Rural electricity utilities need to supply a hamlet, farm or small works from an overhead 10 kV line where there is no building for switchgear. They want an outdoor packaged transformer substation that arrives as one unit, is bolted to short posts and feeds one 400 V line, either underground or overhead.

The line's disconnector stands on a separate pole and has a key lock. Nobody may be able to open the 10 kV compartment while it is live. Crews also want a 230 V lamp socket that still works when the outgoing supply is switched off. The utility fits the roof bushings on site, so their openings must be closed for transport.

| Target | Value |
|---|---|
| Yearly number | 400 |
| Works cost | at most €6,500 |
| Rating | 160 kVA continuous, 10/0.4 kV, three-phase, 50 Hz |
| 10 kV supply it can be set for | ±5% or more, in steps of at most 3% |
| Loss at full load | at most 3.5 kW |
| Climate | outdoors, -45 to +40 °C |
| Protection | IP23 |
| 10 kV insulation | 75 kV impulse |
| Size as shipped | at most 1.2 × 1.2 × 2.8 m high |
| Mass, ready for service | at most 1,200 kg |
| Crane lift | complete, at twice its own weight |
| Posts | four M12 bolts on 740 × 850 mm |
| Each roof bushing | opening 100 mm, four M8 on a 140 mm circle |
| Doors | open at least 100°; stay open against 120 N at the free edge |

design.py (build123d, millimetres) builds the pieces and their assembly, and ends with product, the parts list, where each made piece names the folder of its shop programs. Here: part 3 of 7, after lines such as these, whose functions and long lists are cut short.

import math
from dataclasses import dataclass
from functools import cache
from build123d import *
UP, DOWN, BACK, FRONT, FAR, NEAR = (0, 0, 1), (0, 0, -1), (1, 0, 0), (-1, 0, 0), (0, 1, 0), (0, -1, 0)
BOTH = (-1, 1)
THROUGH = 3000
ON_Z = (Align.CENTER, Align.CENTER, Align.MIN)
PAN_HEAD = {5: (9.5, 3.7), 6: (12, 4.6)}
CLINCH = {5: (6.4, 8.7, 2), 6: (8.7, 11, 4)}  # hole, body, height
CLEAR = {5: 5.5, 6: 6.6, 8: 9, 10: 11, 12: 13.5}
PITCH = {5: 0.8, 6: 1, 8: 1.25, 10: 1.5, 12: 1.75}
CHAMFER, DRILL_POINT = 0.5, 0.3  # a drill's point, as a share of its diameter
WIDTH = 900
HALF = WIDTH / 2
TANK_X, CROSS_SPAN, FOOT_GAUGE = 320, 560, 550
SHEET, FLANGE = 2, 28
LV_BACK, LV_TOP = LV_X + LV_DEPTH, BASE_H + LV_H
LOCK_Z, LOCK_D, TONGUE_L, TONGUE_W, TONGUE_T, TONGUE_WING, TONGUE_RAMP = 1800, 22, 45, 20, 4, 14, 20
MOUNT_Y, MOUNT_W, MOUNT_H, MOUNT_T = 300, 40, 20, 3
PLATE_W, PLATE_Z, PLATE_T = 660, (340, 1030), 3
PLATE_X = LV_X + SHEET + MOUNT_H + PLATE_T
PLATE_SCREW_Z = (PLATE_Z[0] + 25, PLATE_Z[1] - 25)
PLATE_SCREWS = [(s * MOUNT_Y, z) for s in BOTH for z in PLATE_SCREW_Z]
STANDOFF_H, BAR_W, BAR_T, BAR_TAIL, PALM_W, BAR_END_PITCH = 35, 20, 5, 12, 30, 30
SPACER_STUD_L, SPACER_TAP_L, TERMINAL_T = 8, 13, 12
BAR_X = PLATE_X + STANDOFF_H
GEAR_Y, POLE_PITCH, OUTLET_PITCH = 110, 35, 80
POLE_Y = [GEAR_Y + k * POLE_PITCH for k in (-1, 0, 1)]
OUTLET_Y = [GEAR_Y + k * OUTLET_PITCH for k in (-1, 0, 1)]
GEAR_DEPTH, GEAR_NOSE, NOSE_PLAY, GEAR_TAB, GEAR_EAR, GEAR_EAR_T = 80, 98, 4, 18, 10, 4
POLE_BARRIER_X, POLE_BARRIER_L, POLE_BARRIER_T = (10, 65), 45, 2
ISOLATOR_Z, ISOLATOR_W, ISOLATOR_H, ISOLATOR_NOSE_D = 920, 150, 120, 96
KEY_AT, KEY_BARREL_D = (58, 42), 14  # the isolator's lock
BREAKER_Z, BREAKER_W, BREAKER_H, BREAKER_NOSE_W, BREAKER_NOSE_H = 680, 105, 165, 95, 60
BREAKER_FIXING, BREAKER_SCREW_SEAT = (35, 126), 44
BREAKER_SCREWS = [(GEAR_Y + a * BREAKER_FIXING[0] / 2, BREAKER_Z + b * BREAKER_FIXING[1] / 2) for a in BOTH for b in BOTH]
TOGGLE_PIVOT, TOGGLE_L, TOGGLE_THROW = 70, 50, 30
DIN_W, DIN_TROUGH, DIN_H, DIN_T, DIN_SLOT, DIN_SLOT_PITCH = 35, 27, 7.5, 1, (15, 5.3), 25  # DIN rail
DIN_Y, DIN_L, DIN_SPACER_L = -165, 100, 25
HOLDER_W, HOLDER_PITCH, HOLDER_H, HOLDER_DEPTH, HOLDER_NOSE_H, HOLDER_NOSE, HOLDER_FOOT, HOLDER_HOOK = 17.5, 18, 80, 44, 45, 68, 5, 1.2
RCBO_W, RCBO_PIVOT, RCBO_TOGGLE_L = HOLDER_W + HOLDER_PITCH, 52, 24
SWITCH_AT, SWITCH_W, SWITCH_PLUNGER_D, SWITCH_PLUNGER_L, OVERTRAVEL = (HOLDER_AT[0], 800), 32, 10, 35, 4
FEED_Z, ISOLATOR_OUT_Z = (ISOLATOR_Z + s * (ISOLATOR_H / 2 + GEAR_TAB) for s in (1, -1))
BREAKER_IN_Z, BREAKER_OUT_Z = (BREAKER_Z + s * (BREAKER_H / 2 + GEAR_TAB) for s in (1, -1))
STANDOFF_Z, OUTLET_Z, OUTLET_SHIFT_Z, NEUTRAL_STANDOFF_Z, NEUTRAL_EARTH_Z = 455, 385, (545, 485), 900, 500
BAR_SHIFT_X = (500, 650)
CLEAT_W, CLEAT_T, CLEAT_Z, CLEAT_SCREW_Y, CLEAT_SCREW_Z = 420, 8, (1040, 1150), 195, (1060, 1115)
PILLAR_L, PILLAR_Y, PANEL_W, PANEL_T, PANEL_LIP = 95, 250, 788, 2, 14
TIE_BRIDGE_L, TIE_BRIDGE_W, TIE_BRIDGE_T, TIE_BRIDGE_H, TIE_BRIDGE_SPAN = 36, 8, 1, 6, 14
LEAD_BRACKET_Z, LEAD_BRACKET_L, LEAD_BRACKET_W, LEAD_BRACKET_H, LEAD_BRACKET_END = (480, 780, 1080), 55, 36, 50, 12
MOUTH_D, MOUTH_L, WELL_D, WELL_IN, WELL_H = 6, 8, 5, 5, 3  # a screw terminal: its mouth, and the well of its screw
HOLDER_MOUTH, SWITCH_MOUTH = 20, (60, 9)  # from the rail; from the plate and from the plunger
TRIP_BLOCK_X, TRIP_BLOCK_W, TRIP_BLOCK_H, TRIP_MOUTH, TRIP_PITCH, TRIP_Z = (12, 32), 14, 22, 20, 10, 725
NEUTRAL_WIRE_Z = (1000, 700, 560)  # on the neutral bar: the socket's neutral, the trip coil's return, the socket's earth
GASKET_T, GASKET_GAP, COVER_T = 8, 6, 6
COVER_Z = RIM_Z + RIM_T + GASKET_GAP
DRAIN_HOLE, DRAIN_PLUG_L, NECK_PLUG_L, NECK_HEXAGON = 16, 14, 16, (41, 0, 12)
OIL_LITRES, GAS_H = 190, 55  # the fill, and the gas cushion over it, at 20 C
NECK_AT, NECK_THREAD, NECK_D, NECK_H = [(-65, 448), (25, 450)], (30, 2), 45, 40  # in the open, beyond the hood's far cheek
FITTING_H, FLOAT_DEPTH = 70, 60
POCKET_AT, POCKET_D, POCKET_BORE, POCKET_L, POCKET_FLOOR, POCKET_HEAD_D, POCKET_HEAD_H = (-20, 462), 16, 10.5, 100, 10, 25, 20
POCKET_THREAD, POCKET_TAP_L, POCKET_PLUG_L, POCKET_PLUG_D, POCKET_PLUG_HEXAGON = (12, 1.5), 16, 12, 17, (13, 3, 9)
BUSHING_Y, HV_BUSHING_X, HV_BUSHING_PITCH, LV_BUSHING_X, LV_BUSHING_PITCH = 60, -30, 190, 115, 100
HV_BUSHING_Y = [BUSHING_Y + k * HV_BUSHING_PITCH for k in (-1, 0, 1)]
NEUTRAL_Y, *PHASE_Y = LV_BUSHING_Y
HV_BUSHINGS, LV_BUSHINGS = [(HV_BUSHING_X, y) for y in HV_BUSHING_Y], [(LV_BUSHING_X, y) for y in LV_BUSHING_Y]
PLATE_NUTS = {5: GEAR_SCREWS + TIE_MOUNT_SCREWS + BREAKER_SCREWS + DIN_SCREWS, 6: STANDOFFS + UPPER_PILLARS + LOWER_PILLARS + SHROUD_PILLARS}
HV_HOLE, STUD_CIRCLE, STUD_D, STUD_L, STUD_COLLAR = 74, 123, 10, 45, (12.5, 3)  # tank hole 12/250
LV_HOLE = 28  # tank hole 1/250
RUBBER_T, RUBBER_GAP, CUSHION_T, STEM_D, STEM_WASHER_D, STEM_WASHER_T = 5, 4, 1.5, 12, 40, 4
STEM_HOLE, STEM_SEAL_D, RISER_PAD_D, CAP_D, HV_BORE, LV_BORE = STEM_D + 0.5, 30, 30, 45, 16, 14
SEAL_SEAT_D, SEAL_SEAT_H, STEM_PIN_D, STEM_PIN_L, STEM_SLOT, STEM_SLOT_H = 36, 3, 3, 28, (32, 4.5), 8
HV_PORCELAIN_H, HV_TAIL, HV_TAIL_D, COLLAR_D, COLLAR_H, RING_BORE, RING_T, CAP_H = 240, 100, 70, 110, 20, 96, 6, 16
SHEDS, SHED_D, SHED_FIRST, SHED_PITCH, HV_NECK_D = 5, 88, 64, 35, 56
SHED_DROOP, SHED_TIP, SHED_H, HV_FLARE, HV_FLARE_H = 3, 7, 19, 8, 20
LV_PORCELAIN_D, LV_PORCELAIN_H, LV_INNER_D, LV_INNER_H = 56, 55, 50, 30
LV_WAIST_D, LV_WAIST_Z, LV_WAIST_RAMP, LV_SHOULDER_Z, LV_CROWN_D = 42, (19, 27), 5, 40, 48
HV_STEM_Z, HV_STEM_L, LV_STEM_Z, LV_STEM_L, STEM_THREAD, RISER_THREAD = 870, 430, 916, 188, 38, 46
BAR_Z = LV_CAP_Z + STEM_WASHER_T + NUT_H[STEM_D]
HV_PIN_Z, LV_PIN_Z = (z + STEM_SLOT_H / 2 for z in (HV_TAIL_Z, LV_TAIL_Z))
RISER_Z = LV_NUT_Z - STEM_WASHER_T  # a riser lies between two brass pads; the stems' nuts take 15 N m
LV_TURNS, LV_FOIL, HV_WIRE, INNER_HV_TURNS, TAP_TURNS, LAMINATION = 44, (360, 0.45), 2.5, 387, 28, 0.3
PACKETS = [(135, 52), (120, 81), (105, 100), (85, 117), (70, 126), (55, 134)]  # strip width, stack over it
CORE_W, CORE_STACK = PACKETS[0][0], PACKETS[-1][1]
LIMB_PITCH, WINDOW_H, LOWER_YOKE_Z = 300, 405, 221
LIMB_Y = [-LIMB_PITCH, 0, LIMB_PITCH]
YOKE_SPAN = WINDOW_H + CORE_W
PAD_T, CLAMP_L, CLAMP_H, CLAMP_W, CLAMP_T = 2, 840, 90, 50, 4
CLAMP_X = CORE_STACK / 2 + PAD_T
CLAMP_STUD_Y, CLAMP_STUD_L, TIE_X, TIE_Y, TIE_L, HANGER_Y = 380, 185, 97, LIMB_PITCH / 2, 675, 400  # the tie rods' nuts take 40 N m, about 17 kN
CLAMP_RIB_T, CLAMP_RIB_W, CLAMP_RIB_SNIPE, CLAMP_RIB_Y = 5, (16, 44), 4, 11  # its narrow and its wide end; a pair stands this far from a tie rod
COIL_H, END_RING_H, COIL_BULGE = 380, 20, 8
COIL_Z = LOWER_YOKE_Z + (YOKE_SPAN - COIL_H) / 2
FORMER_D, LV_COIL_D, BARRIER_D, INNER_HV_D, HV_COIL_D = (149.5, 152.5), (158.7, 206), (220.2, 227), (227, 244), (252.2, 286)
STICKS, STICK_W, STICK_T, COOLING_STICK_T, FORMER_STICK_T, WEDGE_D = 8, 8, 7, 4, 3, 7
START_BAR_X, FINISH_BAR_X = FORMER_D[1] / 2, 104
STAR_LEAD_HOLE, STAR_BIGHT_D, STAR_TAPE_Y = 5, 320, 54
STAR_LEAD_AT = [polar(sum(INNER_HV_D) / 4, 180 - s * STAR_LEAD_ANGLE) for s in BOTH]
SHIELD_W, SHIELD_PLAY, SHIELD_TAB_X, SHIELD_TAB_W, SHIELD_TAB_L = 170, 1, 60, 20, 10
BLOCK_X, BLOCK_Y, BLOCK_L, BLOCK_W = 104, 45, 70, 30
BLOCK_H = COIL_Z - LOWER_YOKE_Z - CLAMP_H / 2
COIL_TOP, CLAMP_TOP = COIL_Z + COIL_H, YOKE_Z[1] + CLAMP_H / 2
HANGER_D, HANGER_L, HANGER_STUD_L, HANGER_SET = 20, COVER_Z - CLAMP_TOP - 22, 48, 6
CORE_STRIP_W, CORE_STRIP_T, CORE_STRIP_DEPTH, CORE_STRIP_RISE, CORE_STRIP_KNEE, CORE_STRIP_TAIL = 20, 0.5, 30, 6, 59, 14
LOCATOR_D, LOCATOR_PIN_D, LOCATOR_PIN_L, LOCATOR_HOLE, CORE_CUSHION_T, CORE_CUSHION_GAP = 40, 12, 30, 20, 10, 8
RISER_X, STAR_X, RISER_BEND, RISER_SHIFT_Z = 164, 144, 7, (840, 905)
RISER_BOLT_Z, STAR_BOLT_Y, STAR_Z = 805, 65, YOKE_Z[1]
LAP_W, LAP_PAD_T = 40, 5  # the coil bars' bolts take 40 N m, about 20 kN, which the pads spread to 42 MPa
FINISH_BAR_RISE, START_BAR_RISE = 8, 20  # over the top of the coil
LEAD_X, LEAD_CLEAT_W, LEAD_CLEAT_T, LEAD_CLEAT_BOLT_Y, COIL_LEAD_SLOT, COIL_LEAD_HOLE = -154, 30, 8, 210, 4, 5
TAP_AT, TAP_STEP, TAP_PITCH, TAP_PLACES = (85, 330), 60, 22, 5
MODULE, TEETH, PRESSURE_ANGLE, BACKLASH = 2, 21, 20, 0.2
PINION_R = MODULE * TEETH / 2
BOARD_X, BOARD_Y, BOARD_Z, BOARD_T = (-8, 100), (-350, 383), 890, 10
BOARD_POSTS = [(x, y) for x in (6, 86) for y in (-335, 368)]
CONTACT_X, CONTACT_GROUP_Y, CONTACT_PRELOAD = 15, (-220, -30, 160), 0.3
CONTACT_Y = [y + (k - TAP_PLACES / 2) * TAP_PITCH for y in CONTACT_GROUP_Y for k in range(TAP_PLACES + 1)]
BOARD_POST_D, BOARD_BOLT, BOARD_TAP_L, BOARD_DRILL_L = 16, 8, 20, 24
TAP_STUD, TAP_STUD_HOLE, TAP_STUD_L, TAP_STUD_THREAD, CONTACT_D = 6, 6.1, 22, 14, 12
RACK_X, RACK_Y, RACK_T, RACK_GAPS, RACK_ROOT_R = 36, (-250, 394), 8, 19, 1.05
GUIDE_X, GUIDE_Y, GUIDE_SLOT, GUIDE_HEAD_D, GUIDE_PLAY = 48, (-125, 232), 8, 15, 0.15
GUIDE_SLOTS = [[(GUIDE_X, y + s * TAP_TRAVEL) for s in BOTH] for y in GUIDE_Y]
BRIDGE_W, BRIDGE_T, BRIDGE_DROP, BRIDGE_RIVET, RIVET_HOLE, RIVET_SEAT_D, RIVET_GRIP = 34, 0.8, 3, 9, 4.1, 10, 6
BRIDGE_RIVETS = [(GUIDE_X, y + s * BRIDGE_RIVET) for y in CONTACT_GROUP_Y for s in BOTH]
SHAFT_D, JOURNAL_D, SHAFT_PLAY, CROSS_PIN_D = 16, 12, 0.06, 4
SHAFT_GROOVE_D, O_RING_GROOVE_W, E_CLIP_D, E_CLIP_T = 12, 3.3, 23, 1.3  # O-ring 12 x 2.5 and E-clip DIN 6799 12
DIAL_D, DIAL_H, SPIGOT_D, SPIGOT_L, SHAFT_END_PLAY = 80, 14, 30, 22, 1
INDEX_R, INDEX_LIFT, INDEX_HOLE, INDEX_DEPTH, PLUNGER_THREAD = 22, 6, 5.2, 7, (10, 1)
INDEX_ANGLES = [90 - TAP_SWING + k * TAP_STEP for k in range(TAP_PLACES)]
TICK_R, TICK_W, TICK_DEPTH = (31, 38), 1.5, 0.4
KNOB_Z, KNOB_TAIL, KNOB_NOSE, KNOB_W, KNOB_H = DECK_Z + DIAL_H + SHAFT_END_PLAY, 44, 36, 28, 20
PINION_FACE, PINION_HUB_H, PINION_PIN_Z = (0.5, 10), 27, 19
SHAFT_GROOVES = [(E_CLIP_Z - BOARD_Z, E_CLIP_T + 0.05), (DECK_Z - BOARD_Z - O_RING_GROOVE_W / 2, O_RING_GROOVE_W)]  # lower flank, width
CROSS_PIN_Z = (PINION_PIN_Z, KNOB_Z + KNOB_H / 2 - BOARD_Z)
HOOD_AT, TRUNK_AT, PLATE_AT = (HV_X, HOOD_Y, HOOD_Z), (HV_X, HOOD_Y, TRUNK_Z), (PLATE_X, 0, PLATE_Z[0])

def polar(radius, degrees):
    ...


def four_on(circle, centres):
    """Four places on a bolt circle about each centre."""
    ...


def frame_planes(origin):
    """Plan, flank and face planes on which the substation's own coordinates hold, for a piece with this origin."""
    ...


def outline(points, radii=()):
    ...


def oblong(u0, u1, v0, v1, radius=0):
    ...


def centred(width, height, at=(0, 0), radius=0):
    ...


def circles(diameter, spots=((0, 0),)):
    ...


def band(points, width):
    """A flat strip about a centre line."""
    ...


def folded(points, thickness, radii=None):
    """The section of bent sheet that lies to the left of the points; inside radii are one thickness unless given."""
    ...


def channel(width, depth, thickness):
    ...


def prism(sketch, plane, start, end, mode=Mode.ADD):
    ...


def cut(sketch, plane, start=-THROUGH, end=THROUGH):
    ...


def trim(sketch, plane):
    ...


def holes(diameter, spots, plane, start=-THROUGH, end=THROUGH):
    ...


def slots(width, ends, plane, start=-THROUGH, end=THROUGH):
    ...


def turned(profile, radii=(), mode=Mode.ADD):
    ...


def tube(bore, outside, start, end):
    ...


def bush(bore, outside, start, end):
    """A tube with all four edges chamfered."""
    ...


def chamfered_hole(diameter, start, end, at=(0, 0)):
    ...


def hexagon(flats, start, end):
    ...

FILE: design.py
@cache
def make_cover_neck():
    """Tapped M30 x 2, for the filler's relief valve or the level gauge."""
    with BuildPart() as neck:
        bush(NECK_THREAD[0], NECK_D, 0, NECK_H)
    return neck.part


def make_relief_valve():
    """Shut between -0.3 and 0.3 bar; what air it lets in passes through silica gel."""
    r = NECK_THREAD[0] / 2
    with BuildPart() as valve:
        turned([(0, -NECK_PLUG_L), (r, -NECK_PLUG_L), (r, 20), (22, 20), (22, FITTING_H), (0, FITTING_H)], [0, 0, 0, 0, 6])
        hexagon(*NECK_HEXAGON)
    return valve.part


def make_level_gauge():
    r, reach = NECK_THREAD[0] / 2, NECK_H + COVER_T + GAS_H + FLOAT_DEPTH
    with BuildPart() as gauge:
        turned([(0, -reach), (13, -reach), (13, -NECK_PLUG_L), (r, -NECK_PLUG_L), (r, FITTING_H), (0, FITTING_H)], [0, 4, 0, 0, 10])
        hexagon(*NECK_HEXAGON)
    return gauge.part


def make_thermometer_pocket():
    r, bore, head, floor = POCKET_D / 2, POCKET_BORE / 2, POCKET_HEAD_D / 2, POCKET_FLOOR - POCKET_L
    with BuildPart() as pocket:
        turned([(0, -POCKET_L), (r, -POCKET_L), (r, 0), (head, 0), (head, POCKET_HEAD_H), (bore, POCKET_HEAD_H), (bore, floor), (0, floor - DRILL_POINT * POCKET_BORE)])
        holes(POCKET_THREAD[0], [(0, 0)], Plane.XY, POCKET_HEAD_H - POCKET_TAP_L)
        levels = pocket.edges().filter_by(GeomType.CIRCLE).group_by(Axis.Z)
        chamfer(levels[0] + levels[-1], CHAMFER)
    return pocket.part


def make_pocket_plug():
    """DIN 910, M12 x 1.5; it keeps rain, and so ice, out of the thermometer pocket."""
    r, collar, neck = POCKET_THREAD[0] / 2, POCKET_PLUG_D / 2, POCKET_PLUG_HEXAGON[1]
    with BuildPart() as plug:
        turned([(0, -POCKET_PLUG_L), (r, -POCKET_PLUG_L), (r, 0), (collar, 0), (collar, neck), (0, neck)])
        hexagon(*POCKET_PLUG_HEXAGON)
    return plug.part


def seal_seat(outside, floor):
    """The top of a porcelain, from its edge inward: a rim shuts the stem's seal in."""
    return [(outside / 2, floor + SEAL_SEAT_H), (SEAL_SEAT_D / 2, floor + SEAL_SEAT_H), (SEAL_SEAT_D / 2, floor)]


def stem_slot(end):
    """In the lower end of a porcelain, for the pin that keeps the stem from turning."""
    length, width = STEM_SLOT
    slots(width, [[(s * (length - width) / 2, 0) for s in BOTH]], Plane.XY, end, end + STEM_SLOT_H)


@cache
def make_hv_porcelain():
    """Bushing 12/250, with a long tail that reaches through the gas cushion into the coldest oil; z = 0 is the underside of its collar."""
    neck, shed, tail, collar, bore = HV_NECK_D / 2, SHED_D / 2, HV_TAIL_D / 2, COLLAR_D / 2, HV_BORE / 2
    levels = [SHED_FIRST + k * SHED_PITCH for k in range(SHEDS)]
    sheds = [p for z in levels for p in ((neck, z + SHED_DROOP), (shed, z), (shed, z + SHED_TIP), (neck, z + SHED_H))]
    foot = [(tail, -HV_TAIL), (tail, 0), (collar, 0), (collar, COLLAR_H), (neck + HV_FLARE, COLLAR_H), (neck, COLLAR_H + HV_FLARE_H)]
    profile = [*foot, *sheds, *seal_seat(HV_NECK_D, HV_PORCELAIN_H), (bore, HV_PORCELAIN_H), (bore, -HV_TAIL)]
    with BuildPart() as porcelain:
        turned(profile, [6, 1, 2, 1, 4, 8, *[5, 2.5, 2.5, 5] * SHEDS, 3])
        stem_slot(-HV_TAIL)
    return porcelain.part


@cache
def make_hv_bushing_gasket():
    with BuildPart() as gasket:
        tube(HV_TAIL_D, COLLAR_D - 4, -RUBBER_T / 2, RUBBER_T / 2)
    return gasket.part


@cache
def make_bushing_ring():
    with BuildPart() as ring:
        tube(RING_BORE, STUD_CIRCLE + 25, 0, RING_T)
        holes(CLEAR[10], four_on(STUD_CIRCLE, [(0, 0)]), Plane.XY)
    return ring.part


@cache
def make_collar_cushion():
    """Pressboard, so that no metal bears on the porcelain."""
    with BuildPart() as cushion:
        tube(RING_BORE - 1, COLLAR_D + 2, 0, CUSHION_T)
    return cushion.part


@cache
def make_stem_cushion():
    with BuildPart() as cushion:
        tube(STEM_HOLE, STEM_WASHER_D, 0, CUSHION_T)
    return cushion.part


@cache
def make_cover_cushion():
    with BuildPart() as cushion:
        tube(STEM_HOLE, LV_INNER_D, 0, CUSHION_T)
    return cushion.part


@cache
def make_bushing_cap():
    with BuildPart() as cap:
        turned([(0, 0), (CAP_D / 2, 0), (CAP_D / 2, CAP_H), (0, CAP_H)], [0, 1.5, 8])
        chamfered_hole(STEM_HOLE, 0, CAP_H)
    return cap.part


@cache
def make_stem_seal():
    with BuildPart() as seal:
        tube(STEM_D, STEM_SEAL_D, -RUBBER_T / 2, RUBBER_T / 2)
    return seal.part


@cache
def make_stem_washer():
    with BuildPart() as washer:
        tube(STEM_HOLE, STEM_WASHER_D, 0, STEM_WASHER_T)
    return washer.part


@cache
def make_riser_pad():
    with BuildPart() as pad:
        tube(STEM_HOLE, RISER_PAD_D, 0, STEM_WASHER_T)
    return pad.part


def stem(length, pin_z):
    with BuildPart() as rod:
        Cylinder(STEM_D / 2, length, align=ON_Z)
        chamfer(rod.edges().filter_by(GeomType.CIRCLE), 1)
        holes(STEM_PIN_D, [(0, pin_z)], Plane.YZ)
    return rod.part


@cache
def make_hv_stem():
    return stem(HV_STEM_L, HV_PIN_Z - HV_STEM_Z)


@cache
def make_lv_stem():
    return stem(LV_STEM_L, LV_PIN_Z - LV_STEM_Z)

@cache
def make_lv_porcelain():
    """Bushing 1/250, the half in air; its spigot centres it in the cover."""
    r, bore, spigot, depth, (low, high) = LV_PORCELAIN_D / 2, LV_BORE / 2, LV_HOLE / 2 - 1, RUBBER_GAP + COVER_T - 1, LV_WAIST_Z
    waist = [(r, low - LV_WAIST_RAMP), (LV_WAIST_D / 2, low), (LV_WAIST_D / 2, high), (r, high + LV_WAIST_RAMP)]
    profile = [(r, 0), *waist, (r, LV_SHOULDER_Z), *seal_seat(LV_CROWN_D, LV_PORCELAIN_H), (bore, LV_PORCELAIN_H), (bore, -depth), (spigot, -depth), (spigot, 0)]
    with BuildPart() as porcelain:
        turned(profile, [2, 3, 3, 3, 3, 3, 2])
    return porcelain.part


@cache
def make_lv_inner_porcelain():
    with BuildPart() as porcelain:
        turned([(LV_INNER_D / 2, -LV_INNER_H), (LV_INNER_D / 2, 0), (LV_BORE / 2, 0), (LV_BORE / 2, -LV_INNER_H)], [4, 2])
        stem_slot(-LV_INNER_H)
    return porcelain.part


@cache
def make_lv_bushing_gasket():
    with BuildPart() as gasket:
        tube(LV_HOLE - 1, LV_PORCELAIN_D - 4, -RUBBER_T / 2, RUBBER_T / 2)
    return gasket.part


# Core and coils


def stacked(lamination):
    """Packets of strips that are cut to this outline for each width; the step-lap of the joints is left out."""
    for width, stack in PACKETS:
        prism(outline(lamination(width / 2)), Plane.YZ, -stack / 2, stack / 2)


def yoke_lamination(half):
    """Mitred at its ends and notched for the middle limb."""
    end = [(half, -half), (LIMB_PITCH - half, -half), (LIMB_PITCH + half, half)]
    return [(0, 0), *end, *[(-y, z) for y, z in end[::-1]]]


@cache
def make_outer_limb():
    with BuildPart() as limb:
        stacked(lambda half: [(half, -half), (half, YOKE_SPAN + half), (-half, YOKE_SPAN - half), (-half, half)])
    return limb.part


def make_middle_limb():
    with BuildPart() as limb:
        stacked(lambda half: [(0, 0), (half, half), (half, YOKE_SPAN - half), (0, YOKE_SPAN), (-half, YOKE_SPAN - half), (-half, half)])
    return limb.part


def make_lower_yoke():
    with BuildPart() as yoke:
        stacked(yoke_lamination)
    return yoke.part


def make_top_yoke():
    with BuildPart() as yoke:
        stacked(yoke_lamination)
        cut(centred(CORE_STRIP_T, THROUGH), Plane.XY, CORE_W / 2 - CORE_STRIP_DEPTH)  # narrower laminations leave room for the earth strip
    return yoke.part


def make_core_earth_strip():
    """Laid between two laminations and bolted to the upper clamp: the core's only earth."""
    x, crown = CORE_STRIP_T / 2, (CORE_W - CLAMP_H) / 2
    line = [(x, crown - CORE_STRIP_DEPTH), (x, crown + CORE_STRIP_RISE), (CORE_STRIP_KNEE, crown + CORE_STRIP_RISE), (TIE_X - CORE_STRIP_W, 0), (TIE_X + CORE_STRIP_TAIL, 0)]
    with BuildPart() as strip:
        prism(folded(line, CORE_STRIP_T), Plane.XZ, -CORE_STRIP_W / 2, CORE_STRIP_W / 2)
        holes(CLEAR[8], [(TIE_X, 0)], Plane.XY)
    return strip.part


@cache
def make_yoke_strap():
    """Bridges a yoke from clamp to clamp, under the tie rods' nuts."""
    half = [(CLAMP_X + CLAMP_W, 0), (CLAMP_X, 0), (CORE_STACK / 3, (CORE_W - CLAMP_H) / 2 + PAD_T)]
    with BuildPart() as strap:
        prism(folded([(-x, z) for x, z in half] + half[::-1], CLAMP_T), Plane.XZ, -CLAMP_W / 2, CLAMP_W / 2)
        holes(CLEAR[12], [(s * TIE_X, 0) for s in BOTH], Plane.XY)
    return strap.part


@cache
def make_yoke_pad():
    with BuildPart() as pad:
        prism(centred(2 * LIMB_PITCH + CORE_W, CLAMP_H - 4 * CLAMP_T), Plane.YZ, -PAD_T, 0)
    return pad.part


@cache
def make_strap_pad():
    """Keeps a strap from shorting the edges of the laminations."""
    with BuildPart() as pad:
        prism(centred(PACKETS[0][1] + 10, CLAMP_W + 10, radius=3), Plane.XY, 0, PAD_T)
    return pad.part


@cache
def make_yoke_clamp():
    """The tie rods pass through both flanges and bear on the outer one, over ribs; it bears 30 kN a rod."""
    with BuildPart() as clamp:
        prism(channel(CLAMP_H, CLAMP_W, CLAMP_T), Plane.ZX, -CLAMP_L / 2, CLAMP_L / 2)
        holes(CLEAR[12], [(s * CLAMP_STUD_Y, 0) for s in BOTH], Plane.YZ)
        holes(CLEAR[12], [(TIE_X - CLAMP_X, s * y) for s in BOTH for y in (TIE_Y, HANGER_Y)], Plane.XY)
        holes(LOCATOR_HOLE, [(TIE_X - CLAMP_X, s * HANGER_Y) for s in BOTH], Plane.XY, end=0)
        holes(CLEAR[8], [(TIE_X - CLAMP_X, s * LEAD_CLEAT_BOLT_Y) for s in BOTH], Plane.XY)
    return clamp.part


@cache
def make_clamp_rib():
    """Welded to a clamp's web and both flanges; its wide end, at +z, stands under a tie rod's washer or over a coil block."""
    (narrow, wide), half, snipe = CLAMP_RIB_W, CLAMP_H / 2 - CLAMP_T, CLAMP_RIB_SNIPE
    with BuildPart() as rib:
        prism(outline([(0, snipe - half), (snipe, -half), (narrow, -half), (wide, half), (snipe, half), (0, half - snipe)]), Plane.XZ, -CLAMP_RIB_T / 2, CLAMP_RIB_T / 2)
    return rib.part


@cache
def make_hanger():
    """Welded under the cover; its M12 stud carries the upper clamp between two nuts, which are set to the tank's measured depth, 6 either way."""
    with BuildPart() as hanger:
        turned([(0, -HANGER_STUD_L), (5, -HANGER_STUD_L), (6, 1 - HANGER_STUD_L), (6, 0), (HANGER_D / 2, 0), (HANGER_D / 2, HANGER_L), (0, HANGER_L)])
    return hanger.part


def lead_slots():
    return [[(LEAD_X, y), (LEAD_X - LEAD_CLEAT_W / 2, y)] for y in sorted(CONTACT_Y + HV_BUSHING_Y)]


def lead_cleat_blank():
    edge, back, half = LEAD_X - LEAD_CLEAT_W / 2, LEAD_X + LEAD_CLEAT_W / 2, LEAD_CLEAT_W / 2
    first, last = CONTACT_Y[0] - half, HV_BUSHING_Y[-1] + half
    arms = [p for y in (-LEAD_CLEAT_BOLT_Y, LEAD_CLEAT_BOLT_Y) for p in ((back, y - half), (half - TIE_X, y - half), (half - TIE_X, y + half), (back, y + half))]
    corners = [(edge, first), (back, first), *arms, (back, last), (edge, last)]
    with BuildPart() as blank:
        prism(outline(corners, [6] * len(corners)), Plane.XY, 0, LEAD_CLEAT_T)
        holes(CLEAR[8], [(-TIE_X, s * LEAD_CLEAT_BOLT_Y) for s in BOTH], Plane.XY)
    return blank.part


def make_lead_cleat():
    """Holds the tap and line leads apart, midway between the upper clamp and the tank's wall; they are pressed in from its edge, lugs and all, through slots narrower than their paper."""
    with BuildPart() as cleat:
        add(lead_cleat_blank())
        holes(COIL_LEAD_HOLE, [seat for seat, _ in lead_slots()], Plane.XY)
        slots(COIL_LEAD_SLOT, lead_slots(), Plane.XY)
    return cleat.part


@cache
def make_coil_block():
    with BuildPart() as block:
        Box(BLOCK_L, BLOCK_W, BLOCK_H, align=ON_Z)
    return block.part


@cache
def make_coil_former():
    with BuildPart() as former:
        tube(*FORMER_D, 0, COIL_H)
    return former.part


def coil_ring(diameters, height):
    """A layer of the coil outside the foil, whose two bars make it bulge toward +x."""
    with BuildSketch() as sketch:
        with Locations((COIL_BULGE / 2, 0)):
            SlotCenterToCenter(COIL_BULGE, diameters[1])
            SlotCenterToCenter(COIL_BULGE, diameters[0], mode=Mode.SUBTRACT)
    prism(sketch.sketch, Plane.XY, 0, height)


@cache
def make_lv_winding():
    """Aluminium foil with paper between the turns, from its start bar inside to its finish bar outside."""
    half = PALM_W / 2 + 1
    with BuildPart() as winding:
        with BuildSketch():
            with Locations((COIL_BULGE / 2, 0)):
                SlotCenterToCenter(COIL_BULGE, LV_COIL_D[1])
            Circle(LV_COIL_D[0] / 2, mode=Mode.SUBTRACT)
        extrude(amount=COIL_H)
        cut(oblong(0, START_BAR_X + BAR_T, -half, half), Plane.XY)
        cut(oblong(FINISH_BAR_X, THROUGH, -half, half), Plane.XY)
    return winding.part


def stick(thickness):
    with BuildPart() as strip:
        prism(oblong(0, thickness, -STICK_W / 2, STICK_W / 2), Plane.XY, 0, COIL_H)
    return strip.part


@cache
def make_duct_stick():
    """Keeps the main oil duct open, between the LV winding and the barrier."""
    return stick(STICK_T)


@cache
def make_cooling_stick():
    """Keeps an oil duct open between the two parts of the HV winding."""
    return stick(COOLING_STICK_T)


@cache
def make_former_stick():
    """Keeps an oil duct open inside the LV winding."""
    return stick(FORMER_STICK_T)


@cache
def make_limb_wedge():
    """A dowel, pared to fit and driven into a step of the limb once the coil is on."""
    with BuildPart() as wedge:
        Cylinder(WEDGE_D / 2, COIL_H, align=ON_Z)
    return wedge.part


@cache
def make_barrier_cylinder():
    with BuildPart() as barrier:
        coil_ring(BARRIER_D, COIL_H)
    return barrier.part


@cache
def make_inner_hv_winding():
    """Three layers of enamelled aluminium wire with paper between them, from the star point."""
    with BuildPart() as winding:
        coil_ring(INNER_HV_D, COIL_H - 2 * END_RING_H)
    return winding.part


@cache
def make_inner_end_ring():
    with BuildPart() as ring:
        coil_ring(INNER_HV_D, END_RING_H)
        holes(STAR_LEAD_HOLE, STAR_LEAD_AT, Plane.XY)
    return ring.part


@cache
def make_hv_winding():
    """Six more layers, with six taps in the outer ones."""
    with BuildPart() as winding:
        coil_ring(HV_COIL_D, COIL_H - 2 * END_RING_H)
    return winding.part


@cache
def make_end_ring():
    with BuildPart() as ring:
        coil_ring(HV_COIL_D, END_RING_H)
    return ring.part


@cache
def make_yoke_shield():
    """Lines a yoke in one window, over the ends of two coils."""
    with BuildPart() as shield:
        prism(centred(SHIELD_W, LIMB_PITCH - CORE_W - 2 * SHIELD_PLAY, radius=6), Plane.XY, 0, PAD_T)
        slots(PAD_T + SHIELD_PLAY, [[(a * SHIELD_TAB_X + b * SHIELD_TAB_W / 2, 0) for b in BOTH] for a in BOTH], Plane.XY)
    return shield.part


@cache
def make_phase_barrier():
    """Stands between two coils, with its tabs in the yoke shields."""
    height = WINDOW_H - 2 * PAD_T
    with BuildPart() as barrier:
        prism(centred(SHIELD_W, height, radius=6), Plane.XZ, -PAD_T / 2, PAD_T / 2)
        for s in BOTH:
            prism(centred(SHIELD_TAB_W, height + 2 * SHIELD_TAB_L, (s * SHIELD_TAB_X, 0), 6), Plane.XZ, -PAD_T / 2, PAD_T / 2)
    return barrier.part


def foil_bar(x, rise, upright, bolt_y, bolt_z):
    """Welded along one end of the foil; it leaves the coil at z = 0, passes out under the clamp and turns up to a tinned palm, whose slot follows the hangers' setting."""
    half, z = PALM_W / 2, bolt_z - COIL_TOP
    line = [(x + BAR_T, -(COIL_H + LV_FOIL[0]) / 2), (x + BAR_T, rise), (upright, rise), (upright, z)]
    with BuildPart() as bar:
        prism(folded(line, BAR_T, [RISER_BEND] * 2), Plane.XZ, -half, half)
        prism(oblong(-half, bolt_y + half, z - half, z + half, 3), Plane.YZ, upright - BAR_T, upright)
        prism(centred(LAP_W, PALM_W + 2 * HANGER_SET, (bolt_y, z), 3), Plane.YZ, upright - BAR_T, upright)
        slots(CLEAR[10], [[(bolt_y, z + s * HANGER_SET) for s in BOTH]], Plane.YZ)
    return bar.part


@cache
def make_start_bar():
    return foil_bar(START_BAR_X, START_BAR_RISE, STAR_X - BAR_T, STAR_BOLT_Y, STAR_Z)


@cache
def make_finish_bar():
    return foil_bar(FINISH_BAR_X, FINISH_BAR_RISE, RISER_X - BAR_T, 0, RISER_BOLT_Z)


@cache
def make_coil_bar_pad():
    """One on each side of a lap, so that neither the bolt's head nor the spring washer bears on the aluminium."""
    with BuildPart() as pad:
        tube(CLEAR[10], PALM_W, 0, LAP_PAD_T)
    return pad.part


def riser_section(upright, foot):
    """Up past the clamp and in under the bushing; z = 0 is the top of the coil."""
    top = RISER_Z - COIL_TOP
    return folded([(upright, foot - COIL_TOP), (upright, top), (LV_BUSHING_X - PALM_W / 2, top)], BAR_T, [RISER_BEND])


def lv_riser(phase):
    y = LIMB_Y[phase]
    plan, _, face = frame_planes((0, y, COIL_TOP))
    with BuildPart() as riser:
        prism(riser_section(RISER_X, RISER_BOLT_Z - PALM_W / 2), Plane.XZ, -WIDTH, WIDTH)
        trim(band([(y, COIL_Z), (y, RISER_SHIFT_Z[0]), (PHASE_Y[phase], RISER_SHIFT_Z[1]), (PHASE_Y[phase], COVER_Z)], PALM_W), face)
        holes(CLEAR[12], [LV_BUSHINGS[phase + 1]], plan)
        holes(CLEAR[10], [(y, RISER_BOLT_Z)], face)
    return riser.part


def make_lv_riser_a():
    return lv_riser(0)


def make_lv_riser_b():
    return lv_riser(1)


def make_lv_riser_c():
    return lv_riser(2)


def make_star_bar():
    """Joins the start bars of the three LV windings to the neutral bushing."""
    plan, _, face = frame_planes((0, 0, COIL_TOP))
    with BuildPart() as bar:
        prism(centred(2 * LIMB_PITCH + PALM_W, PALM_W, (STAR_BOLT_Y, STAR_Z), 3), face, STAR_X - BAR_T, STAR_X)
        prism(riser_section(STAR_X, STAR_Z), Plane.XZ, -NEUTRAL_Y - PALM_W / 2, -NEUTRAL_Y + PALM_W / 2)
        holes(CLEAR[12], LV_BUSHINGS[:1], plan)
        holes(CLEAR[10], [(y + STAR_BOLT_Y, STAR_Z) for y in LIMB_Y], face)
    return bar.part


# Tap changer; z = 0 is the top of its board


def make_tap_board():
    with BuildPart() as board:
        prism(oblong(*BOARD_X, *BOARD_Y, 8), Plane.XY, -BOARD_T, 0)
        holes(CLEAR[BOARD_BOLT], BOARD_POSTS, Plane.XY)
        holes(TAP_STUD_HOLE, [(CONTACT_X, y) for y in CONTACT_Y] + [(GUIDE_X, y) for y in GUIDE_Y], Plane.XY)
        holes(JOURNAL_D, [TAP_AT], Plane.XY)
    return board.part


@cache
def make_board_post():
    r, core, top = BOARD_BOLT / 2, round(BOARD_BOLT - PITCH[BOARD_BOLT], 1), COVER_Z - BOARD_Z
    hole = [(0, BOARD_DRILL_L + DRILL_POINT * core), (core / 2, BOARD_DRILL_L), (core / 2, BOARD_TAP_L), (r, BOARD_TAP_L), (r, 0)]
    with BuildPart() as post:
        turned([*hole, (BOARD_POST_D / 2, 0), (BOARD_POST_D / 2, top), (0, top)])
        chamfer(post.edges().filter_by(GeomType.CIRCLE).group_by(Axis.Z)[0], CHAMFER)
    return post.part


def tap_stud():
    """The profile of a stud through the board, from its tip to its shoulder."""
    r = TAP_STUD / 2
    return [(0, -TAP_STUD_L), (r - 0.8, -TAP_STUD_L), (r, 0.8 - TAP_STUD_L), (r, 0)]


@cache
def make_tap_contact():
    """The bridge rides up its cone."""
    r, top = CONTACT_D / 2, RACK_T - BRIDGE_DROP + CONTACT_PRELOAD
    with BuildPart() as contact:
        turned([*tap_stud(), (r, 0), (r, top - 1.5), (r - 2.5, top), (0, top)])
    return contact.part


@cache
def make_guide_pin():
    r, head, neck = (GUIDE_SLOT - GUIDE_PLAY) / 2, GUIDE_HEAD_D / 2, RACK_T + GUIDE_PLAY
    with BuildPart() as pin:
        turned([*tap_stud(), (r, 0), (r, neck), (head, neck), (head, neck + 3 - CHAMFER), (head - CHAMFER, neck + 3), (0, neck + 3)])
    return pin.part


def tap_rack_blank():
    with BuildPart() as blank:
        prism(oblong(RACK_X, TAP_AT[0] - PINION_R + MODULE, *RACK_Y), Plane.XY, 0, RACK_T)
        slots(GUIDE_SLOT, GUIDE_SLOTS, Plane.XY)
        holes(RIVET_HOLE, BRIDGE_RIVETS, Plane.XY)
        holes(RIVET_SEAT_D, BRIDGE_RIVETS, Plane.XY, 0, RACK_T + BRIDGE_T - RIVET_GRIP)
    return blank.part


def make_tap_rack():
    """The gaps end in a full fillet."""
    line, slope, half = TAP_AT[0] - PINION_R, math.tan(math.radians(PRESSURE_ANGLE)), math.pi * MODULE / 4
    gap = outline([(line - half / slope, 0), *[(line + MODULE, s * (half + MODULE * slope)) for s in BOTH]], [RACK_ROOT_R])
    with BuildPart() as rack:
        add(tap_rack_blank())
        with BuildSketch():
            with Locations((0, TAP_AT[1])), GridLocations(0, math.pi * MODULE, 1, RACK_GAPS):
                add(gap)
        extrude(amount=RACK_T, mode=Mode.SUBTRACT)
    return rack.part


@cache
def make_tap_bridge():
    """A leaf, bent further than it sits, that presses on two neighbouring contacts."""
    tip, knee = CONTACT_X - GUIDE_X - 7, RACK_X - GUIDE_X - 2
    with BuildPart() as bridge:
        prism(folded([(tip, -BRIDGE_DROP), (knee - 10, -BRIDGE_DROP), (knee, 0), (BRIDGE_RIVET, 0)], BRIDGE_T, [2, 2]), Plane.XZ, -BRIDGE_W / 2, BRIDGE_W / 2)
        trim(oblong(tip, BRIDGE_RIVET, -BRIDGE_W / 2, BRIDGE_W / 2, 4), Plane.XY)
        holes(RIVET_HOLE, [(0, s * BRIDGE_RIVET) for s in BOTH], Plane.XY)
    return bridge.part


def pinion_outline():
    base = PINION_R * math.cos(math.radians(PRESSURE_ANGLE))
    root, tip = PINION_R - 1.25 * MODULE, PINION_R + MODULE

    def involute(radius):
        angle = math.acos(base / radius)
        return math.degrees(math.tan(angle) - angle)

    foot = 90 / TEETH - math.degrees(BACKLASH / 2 / PINION_R) + involute(PINION_R)
    radii = [base + (tip - base) * (k / 5) ** 2 for k in range(6)]
    with BuildSketch() as sketch:
        with BuildLine():
            for k in range(TEETH):
                middle, step = 180 + 360 * k / TEETH, 360 / TEETH
                flanks = [[polar(r, middle + s * (foot - involute(r))) for r in radii] for s in BOTH]
                for s, flank in zip(BOTH, flanks):
                    Line(polar(root, middle + s * foot), flank[0])
                    Spline(*flank)
                ThreePointArc(flanks[0][-1], polar(tip, middle), flanks[1][-1])
                ThreePointArc(polar(root, middle + foot), polar(root, middle + step / 2), polar(root, middle + step - foot))
        make_face()
    return sketch.sketch


def make_tap_pinion():
    with BuildPart() as pinion:
        prism(pinion_outline(), Plane.XY, *PINION_FACE)
        prism(circles(KNOB_W), Plane.XY, PINION_FACE[1], PINION_HUB_H)
        chamfer(pinion.edges().group_by(Axis.Z)[-1], CHAMFER)
        chamfered_hole(SHAFT_D, PINION_FACE[0], PINION_HUB_H)
        holes(CROSS_PIN_D, [(0, PINION_PIN_Z)], Plane.YZ)
    return pinion.part


def make_tap_shaft():
    r, journal, top = (SHAFT_D - SHAFT_PLAY) / 2, (JOURNAL_D - GUIDE_PLAY) / 2, KNOB_Z + KNOB_H - BOARD_Z
    with BuildPart() as shaft:
        turned([(0, -BOARD_T), (journal - 1, -BOARD_T), (journal, 1 - BOARD_T), (journal, 0), (r - CHAMFER, 0), (r, CHAMFER), (r, top - 2), (r - 1, top), (0, top)])
        for z, width in SHAFT_GROOVES:
            turned([(SHAFT_GROOVE_D / 2, z), (r, z), (r, z + width), (SHAFT_GROOVE_D / 2, z + width)], mode=Mode.SUBTRACT)
        holes(CROSS_PIN_D, [(0, z) for z in CROSS_PIN_Z], Plane.YZ)
    return shaft.part


def make_tap_gland():
    """Guides and seals the shaft; its flange has a hole and a tick for each tap."""
    r, spigot, dial = SHAFT_D / 2, SPIGOT_D / 2, DIAL_D / 2
    with BuildPart() as gland:
        turned([(r, -SPIGOT_L), (spigot, -SPIGOT_L), (spigot, 0), (dial, 0), (dial, DIAL_H - CHAMFER), (dial - CHAMFER, DIAL_H), (r + 1, DIAL_H), (r, DIAL_H - 2)])
        chamfer(gland.edges().group_by(Axis.Z)[0], CHAMFER)
        holes(INDEX_HOLE, [polar(INDEX_R, angle) for angle in INDEX_ANGLES], Plane.XY, DIAL_H - INDEX_DEPTH)
        slots(TICK_W, [[polar(radius, angle) for radius in TICK_R] for angle in INDEX_ANGLES], Plane.XY, DIAL_H - TICK_DEPTH)
    return gland.part


def make_tap_handle():
    """Its nose points at the tick of the tap that is set."""
    half, shoulder = KNOB_W / 2, KNOB_NOSE - 20
    with BuildPart() as handle:
        prism(outline([(-half, -KNOB_TAIL), (half, -KNOB_TAIL), (half, shoulder), (0, KNOB_NOSE), (-half, shoulder)], [10, 10, 10, 2, 10]), Plane.XY, 0, KNOB_H)
        chamfer(handle.edges().filter_by(Axis.Z, reverse=True), CHAMFER)
        chamfered_hole(SHAFT_D, 0, KNOB_H)
        chamfered_hole(PLUNGER_THREAD[0], 0, KNOB_H, (0, INDEX_R))
        holes(CROSS_PIN_D, [(0, KNOB_H / 2)], Plane.YZ)
    return handle.part


def make_plunger_body():
    with BuildPart() as body:
        prism(circles(PLUNGER_THREAD[0]), Plane.XY, 1 - KNOB_H, 0)
        hexagon(12, 0, 14)
        holes(5.05, [(0, 0)], Plane.XY)
        holes(8, [(0, 0)], Plane.XY, 2, 4 + INDEX_LIFT)
    return body.part


def make_plunger_pin():
    tip = -KNOB_H - INDEX_LIFT + 0.5
    with BuildPart() as pin:
        turned([(0, tip), (2, tip), (2.5, tip + 0.5), (2.5, 2), (3.9, 2), (3.9, 4), (2.5, 4), (2.5, 14), (6, 14), (6, 22), (10.5, 25), (10.5, 31), (0, 31)])
    return pin.part


# LV gear


@cache
def make_mounting_rail():
    with BuildPart() as rail:
        prism(channel(MOUNT_W, MOUNT_H, MOUNT_T), Plane((0, 0, 0), FAR, UP), 0, PLATE_Z[1] - PLATE_Z[0])
        holes(CLINCH[6][0], [(0, z - PLATE_Z[0]) for z in PLATE_SCREW_Z], Plane.YZ)
    return rail.part


def make_mounting_plate():
    _, _, face = frame_planes(PLATE_AT)
    with BuildPart() as plate:
        prism(oblong(-PLATE_W / 2, PLATE_W / 2, *PLATE_Z, 5), face, PLATE_X - PLATE_T, PLATE_X)
        holes(CLEAR[6], PLATE_SCREWS, face)
        for size, spots in PLATE_NUTS.items():
            holes(CLINCH[size][0], spots, face)
    return plate.part


def gear_case(width, height):
    """The case of a device on the mounting plate, with a fixing ear at each side."""
    prism(centred(width, height, radius=3), Plane.YZ, 0, GEAR_DEPTH)
    prism(centred(width + 4 * GEAR_EAR, 24, radius=3), Plane.YZ, 0, GEAR_EAR_T)
    holes(CLEAR[5], [(s * (width / 2 + GEAR_EAR), 0) for s in BOTH], Plane.YZ)


def gear_terminal_spots(height):
    return [(y - GEAR_Y, s * (height / 2 + GEAR_TAB)) for y in POLE_Y for s in BOTH]


def gear_terminals(height):
    """Three poles, with barriers between them."""
    for y in POLE_Y:
        prism(centred(BAR_W, height + 2 * GEAR_TAB + BAR_W, (y - GEAR_Y, 0)), Plane.YZ, STANDOFF_H - TERMINAL_T, STANDOFF_H)
    for s in BOTH:
        prism(centred(POLE_BARRIER_T, height + 2 * POLE_BARRIER_L, (s * POLE_PITCH / 2, 0)), Plane.YZ, *POLE_BARRIER_X)
    holes(8, gear_terminal_spots(height), Plane.YZ)


def screw_terminal(mouth, out, front):
    """The mouth for a ferrule, and the well of its screw in the face at x = front."""
    holes(MOUTH_D, [(0, 0)], Plane(mouth, z_dir=out), -MOUTH_L, 0)
    _, *screw = Vector(mouth) - Vector(out) * WELL_IN
    holes(WELL_D, [tuple(screw)], Plane.YZ, front - WELL_H, front)


def make_isolator():
    with BuildPart() as isolator:
        gear_case(ISOLATOR_W, ISOLATOR_H)
        gear_terminals(ISOLATOR_H)
        prism(circles(ISOLATOR_NOSE_D), Plane.YZ, GEAR_DEPTH, GEAR_NOSE)
        holes(12.1, [(0, 0)], Plane.YZ, GEAR_NOSE - 30)
        prism(circles(LOCK_D, [KEY_AT]), Plane.YZ, GEAR_DEPTH, GEAR_NOSE)
        holes(KEY_BARREL_D + 0.1, [KEY_AT], Plane.YZ, GEAR_NOSE - 30)
    return isolator.part


def make_isolator_key():
    """Turns and comes free only with the isolator open, which it then locks; key and barrel are drawn as one."""
    with BuildPart() as key:
        prism(circles(KEY_BARREL_D), Plane.YZ, -30, 2)
        prism(oblong(1, 28, -10, 10, 5), Plane.XZ, -1.5, 1.5)
    return key.part


def make_isolator_handle():
    with BuildPart() as handle:
        prism(circles(12), Plane.YZ, -30, 0)
        prism(circles(44), Plane.YZ, 0, 8)
        prism(outline([(-10, -44), (10, -44), (6, 44), (-6, 44)], [5] * 4), Plane.YZ, 8, 30)
    return handle.part


def toggle_slot(pivot, nose):
    """It ends the toggle's throw both ways."""
    lean = math.radians(TOGGLE_THROW / 2)
    apex = pivot - 5 / math.sin(lean)
    cut(outline([(apex, 0), *[(nose, s * (nose - apex) * math.tan(lean)) for s in BOTH]]), Plane.XZ, -8.1, 8.1)
    holes(6.1, [(pivot, 0)], Plane.XZ, -14, 14)


def make_breaker():
    """The two terminals of its shunt trip are in a block on its side."""
    side, trip_z = -BREAKER_W / 2, TRIP_Z - BREAKER_Z
    _, _, face = frame_planes((0, GEAR_Y, BREAKER_Z))
    with BuildPart() as breaker:
        prism(centred(BREAKER_W, BREAKER_H, radius=3), Plane.YZ, 0, GEAR_DEPTH)
        gear_terminals(BREAKER_H)
        holes(CLEAR[5], BREAKER_SCREWS, face)
        holes(PAN_HEAD[5][0] + 1, BREAKER_SCREWS, face, BREAKER_SCREW_SEAT)
        prism(centred(BREAKER_NOSE_W, BREAKER_NOSE_H, radius=3), Plane.YZ, GEAR_DEPTH, GEAR_NOSE)
        toggle_slot(TOGGLE_PIVOT, GEAR_NOSE)
        prism(centred(2 * TRIP_BLOCK_W, TRIP_BLOCK_H, (side, trip_z), 1), Plane.YZ, *TRIP_BLOCK_X)
        for s in BOTH:
            screw_terminal((TRIP_MOUTH, side - TRIP_BLOCK_W, trip_z + s * TRIP_PITCH / 2), NEAR, TRIP_BLOCK_X[1])
    return breaker.part


def make_toggle(length):
    with BuildPart() as toggle:
        with BuildSketch(Plane.XZ):
            SlotCenterPoint((length / 2, 0), (0, 0), 9.9)
        extrude(amount=8, both=True)
        prism(circles(6), Plane.XZ, -13.5, 13.5)
    return toggle.part


def make_panel_switch():
    with BuildPart() as switch:
        gear_case(SWITCH_W, SWITCH_W)
        holes(SWITCH_PLUNGER_D + 0.1, [(0, 0)], Plane.YZ, PILLAR_L - SWITCH_PLUNGER_L - OVERTRAVEL)
        for s in BOTH:
            screw_terminal((*SWITCH_MOUTH, s * SWITCH_W / 2), (0, 0, s), GEAR_DEPTH)
    return switch.part


def make_switch_plunger():
    """Held in by the upper panel; it springs out when that is taken off, and the breaker trips."""
    with BuildPart() as plunger:
        prism(circles(SWITCH_PLUNGER_D), Plane.YZ, -SWITCH_PLUNGER_L, 0)
        fillet(plunger.edges().sort_by(Axis.X)[-1], 2)
    return plunger.part

def make_din_rail():
    """x = 0 is the front face of its lips."""
    with BuildPart() as rail:
        prism(oblong(-DIN_T, 0, -DIN_W / 2, DIN_W / 2), Plane.XZ, -DIN_L / 2, DIN_L / 2)
        prism(oblong(-DIN_H, 0, -DIN_TROUGH / 2, DIN_TROUGH / 2), Plane.XZ, -DIN_L / 2, DIN_L / 2)
        cut(oblong(DIN_T - DIN_H, 0, DIN_T - DIN_TROUGH / 2, DIN_TROUGH / 2 - DIN_T), Plane.XZ)
        with BuildSketch(Plane.YZ):
            with GridLocations(DIN_SLOT_PITCH, 0, DIN_L // DIN_SLOT_PITCH, 1):
                SlotOverall(*DIN_SLOT)
        extrude(amount=-DIN_H, mode=Mode.SUBTRACT)
    return rail.part


def modular_case(width, poles):
    """A device with a DIN foot, whose floor is at x = 0; its sprung catch is drawn as a second hook."""
    recess, mouth = DIN_W / 2 + 0.1, DIN_W / 2 - HOLDER_HOOK
    prism(centred(width, HOLDER_H, radius=1), Plane.YZ, -HOLDER_FOOT, HOLDER_DEPTH)
    prism(centred(width, HOLDER_NOSE_H, radius=1), Plane.YZ, HOLDER_DEPTH, HOLDER_NOSE)
    cut(oblong(-DIN_T - 0.2, 0, -recess, recess), Plane.XZ)
    cut(oblong(-HOLDER_FOOT, 0, -mouth, mouth), Plane.XZ)
    for y in poles:
        for s in BOTH:
            screw_terminal((HOLDER_MOUTH, y, s * HOLDER_H / 2), (0, 0, s), HOLDER_DEPTH)


def make_fuse_holder():
    with BuildPart() as holder:
        modular_case(HOLDER_W, [0])
    return holder.part


def make_socket_breaker():
    """Switches both wires of the socket outlet, and trips at 30 mA to earth; its test button is above the toggle."""
    with BuildPart() as breaker:
        modular_case(RCBO_W, [s * HOLDER_PITCH / 2 for s in BOTH])
        toggle_slot(RCBO_PIVOT, HOLDER_NOSE)
        prism(centred(10, 6, (0, 16), 1), Plane.YZ, HOLDER_NOSE, HOLDER_NOSE + 2)
    return breaker.part


def feed_section(foot):
    """From a bushing through the trunk, and down the LV cabinet to this height."""
    return folded([(TANK_X + LV_BUSHING_X - PALM_W / 2, BAR_Z), (BAR_X, BAR_Z), (BAR_X, foot)], BAR_T)


def feed_bar(phase):
    x, y = TANK_X + LV_BUSHING_X, PHASE_Y[phase]
    plan, flank, face = frame_planes((x, y, BAR_Z))
    with BuildPart() as bar:
        prism(feed_section(FEED_Z - BAR_TAIL), flank, -HALF, HALF)
        trim(band([(x, y), (BAR_SHIFT_X[0], y), (BAR_SHIFT_X[1], POLE_Y[phase]), (LV_BACK, POLE_Y[phase])], BAR_W), plan)
        prism(centred(PALM_W, PALM_W, radius=3), Plane.XY, 0, BAR_T)
        holes(CLEAR[12], [(0, 0)], Plane.XY)
        holes(CLEAR[8], [(POLE_Y[phase], FEED_Z)], face)
    return bar.part


def make_feed_bar_a():
    return feed_bar(0)


def make_feed_bar_b():
    return feed_bar(1)


def make_feed_bar_c():
    return feed_bar(2)


def outlet_palm(y, face):
    """The outgoing terminal, bar end 30, and the hole for its standoff."""
    prism(oblong(y - PALM_W / 2, y + PALM_W / 2, OUTLET_Z - PALM_W / 2, STANDOFF_Z + PALM_W / 2, 2), face, BAR_X, BAR_X + BAR_T)
    holes(CLEAR[10], [(y, OUTLET_Z + k * BAR_END_PITCH) for k in range(2)], face)
    holes(CLEAR[6], [(y, STANDOFF_Z)], face)


def make_neutral_bar():
    _, flank, face = frame_planes((TANK_X + LV_BUSHING_X, NEUTRAL_Y, BAR_Z))
    with BuildPart() as bar:
        prism(feed_section(STANDOFF_Z), flank, -NEUTRAL_Y - BAR_W / 2, -NEUTRAL_Y + BAR_W / 2)
        prism(centred(PALM_W, PALM_W, radius=3), Plane.XY, 0, BAR_T)
        outlet_palm(NEUTRAL_Y, face)
        holes(CLEAR[12], [(0, 0)], Plane.XY)
        holes(CLEAR[6], [(NEUTRAL_Y, NEUTRAL_STANDOFF_Z)], face)
        holes(CLEAR[8], [(NEUTRAL_Y, NEUTRAL_EARTH_Z)], face)
        holes(CLEAR[6], [(NEUTRAL_Y, z) for z in NEUTRAL_WIRE_Z], face)
    return bar.part


@cache
def make_link_bar():
    span = ISOLATOR_OUT_Z - BREAKER_IN_Z
    with BuildPart() as bar:
        prism(oblong(-BAR_W / 2, BAR_W / 2, -BAR_TAIL, span + BAR_TAIL), Plane.YZ, 0, BAR_T)
        holes(CLEAR[8], [(0, 0), (0, span)], Plane.YZ)
    return bar.part


def outlet_bar(phase):
    _, _, face = frame_planes((BAR_X + BAR_T / 2, POLE_Y[phase], BREAKER_OUT_Z))
    line = [(POLE_Y[phase], BREAKER_OUT_Z + BAR_TAIL), (POLE_Y[phase], OUTLET_SHIFT_Z[0]), (OUTLET_Y[phase], OUTLET_SHIFT_Z[1]), (OUTLET_Y[phase], STANDOFF_Z)]
    with BuildPart() as bar:
        prism(band(line, BAR_W), face, BAR_X, BAR_X + BAR_T)
        outlet_palm(OUTLET_Y[phase], face)
        holes(CLEAR[8], [(0, 0)], Plane.YZ)
    return bar.part


@cache
def make_outer_outlet_bar():
    return outlet_bar(0)


def make_middle_outlet_bar():
    return outlet_bar(1)


def cleat_half(k):
    """One of the two boards that close the window round the bars; x points up from the bars' underside."""
    prism(oblong(*sorted((0, CLEAT_Z[k] - BAR_Z)), -CLEAT_W / 2, CLEAT_W / 2, 3), Plane.XY, 0, CLEAT_T)
    holes(CLEAR[6], cleat_screws(k), Plane.XY)


def cleat_screws(k):
    return [(CLEAT_SCREW_Z[k] - BAR_Z, s * CLEAT_SCREW_Y) for s in BOTH]


def make_lower_cleat():
    with BuildPart() as cleat:
        cleat_half(0)
    return cleat.part


def make_upper_cleat():
    with BuildPart() as cleat:
        cleat_half(1)
        for y in (NEUTRAL_Y, *POLE_Y):
            cut(centred(2 * BAR_T + 1, BAR_W + 5, (0, BUSHING_Y - y), 3.5), Plane.XY)
    return cleat.part


@cache
def make_lead_bracket():
    """Its foot is spot-welded to the wall."""
    half, wall = LEAD_BRACKET_W / 2, MOUNT_T - LEAD_BRACKET_H
    with BuildPart() as bracket:
        prism(folded([(half, 0), (-half, 0), (-half, wall), (-half - FLANGE, wall)], MOUNT_T), Plane.YZ, -LEAD_BRACKET_END, LEAD_BRACKET_L - LEAD_BRACKET_END)
        holes(CLINCH[6][0], [(0, 0)], Plane.XY)
    return bracket.part


@cache
def make_tie_bridge():
    """Spot-welded where a screw would pierce the cabinet's skin; a wire lies along it, and the tie passes under its crown."""
    side = [(TIE_BRIDGE_L / 2, 0), (TIE_BRIDGE_SPAN / 2, 0), (TIE_BRIDGE_SPAN / 2, TIE_BRIDGE_H - TIE_BRIDGE_T)]
    with BuildPart() as bridge:
        prism(folded([(-x, z) for x, z in side] + side[::-1], TIE_BRIDGE_T), Plane.XZ, -TIE_BRIDGE_W / 2, TIE_BRIDGE_W / 2)
    return bridge.part


def supply_windows(face):
    """For the isolator, its key, and the devices on the DIN rail."""
    cut(centred(RCBO_W + HOLDER_PITCH + NOSE_PLAY, HOLDER_NOSE_H + NOSE_PLAY, (DIN_Y, ISOLATOR_Z), 3), face)
    holes(ISOLATOR_NOSE_D + NOSE_PLAY, [(GEAR_Y, ISOLATOR_Z)], face)
    holes(LOCK_D + NOSE_PLAY, [(GEAR_Y + KEY_AT[0], ISOLATOR_Z + KEY_AT[1])], face)
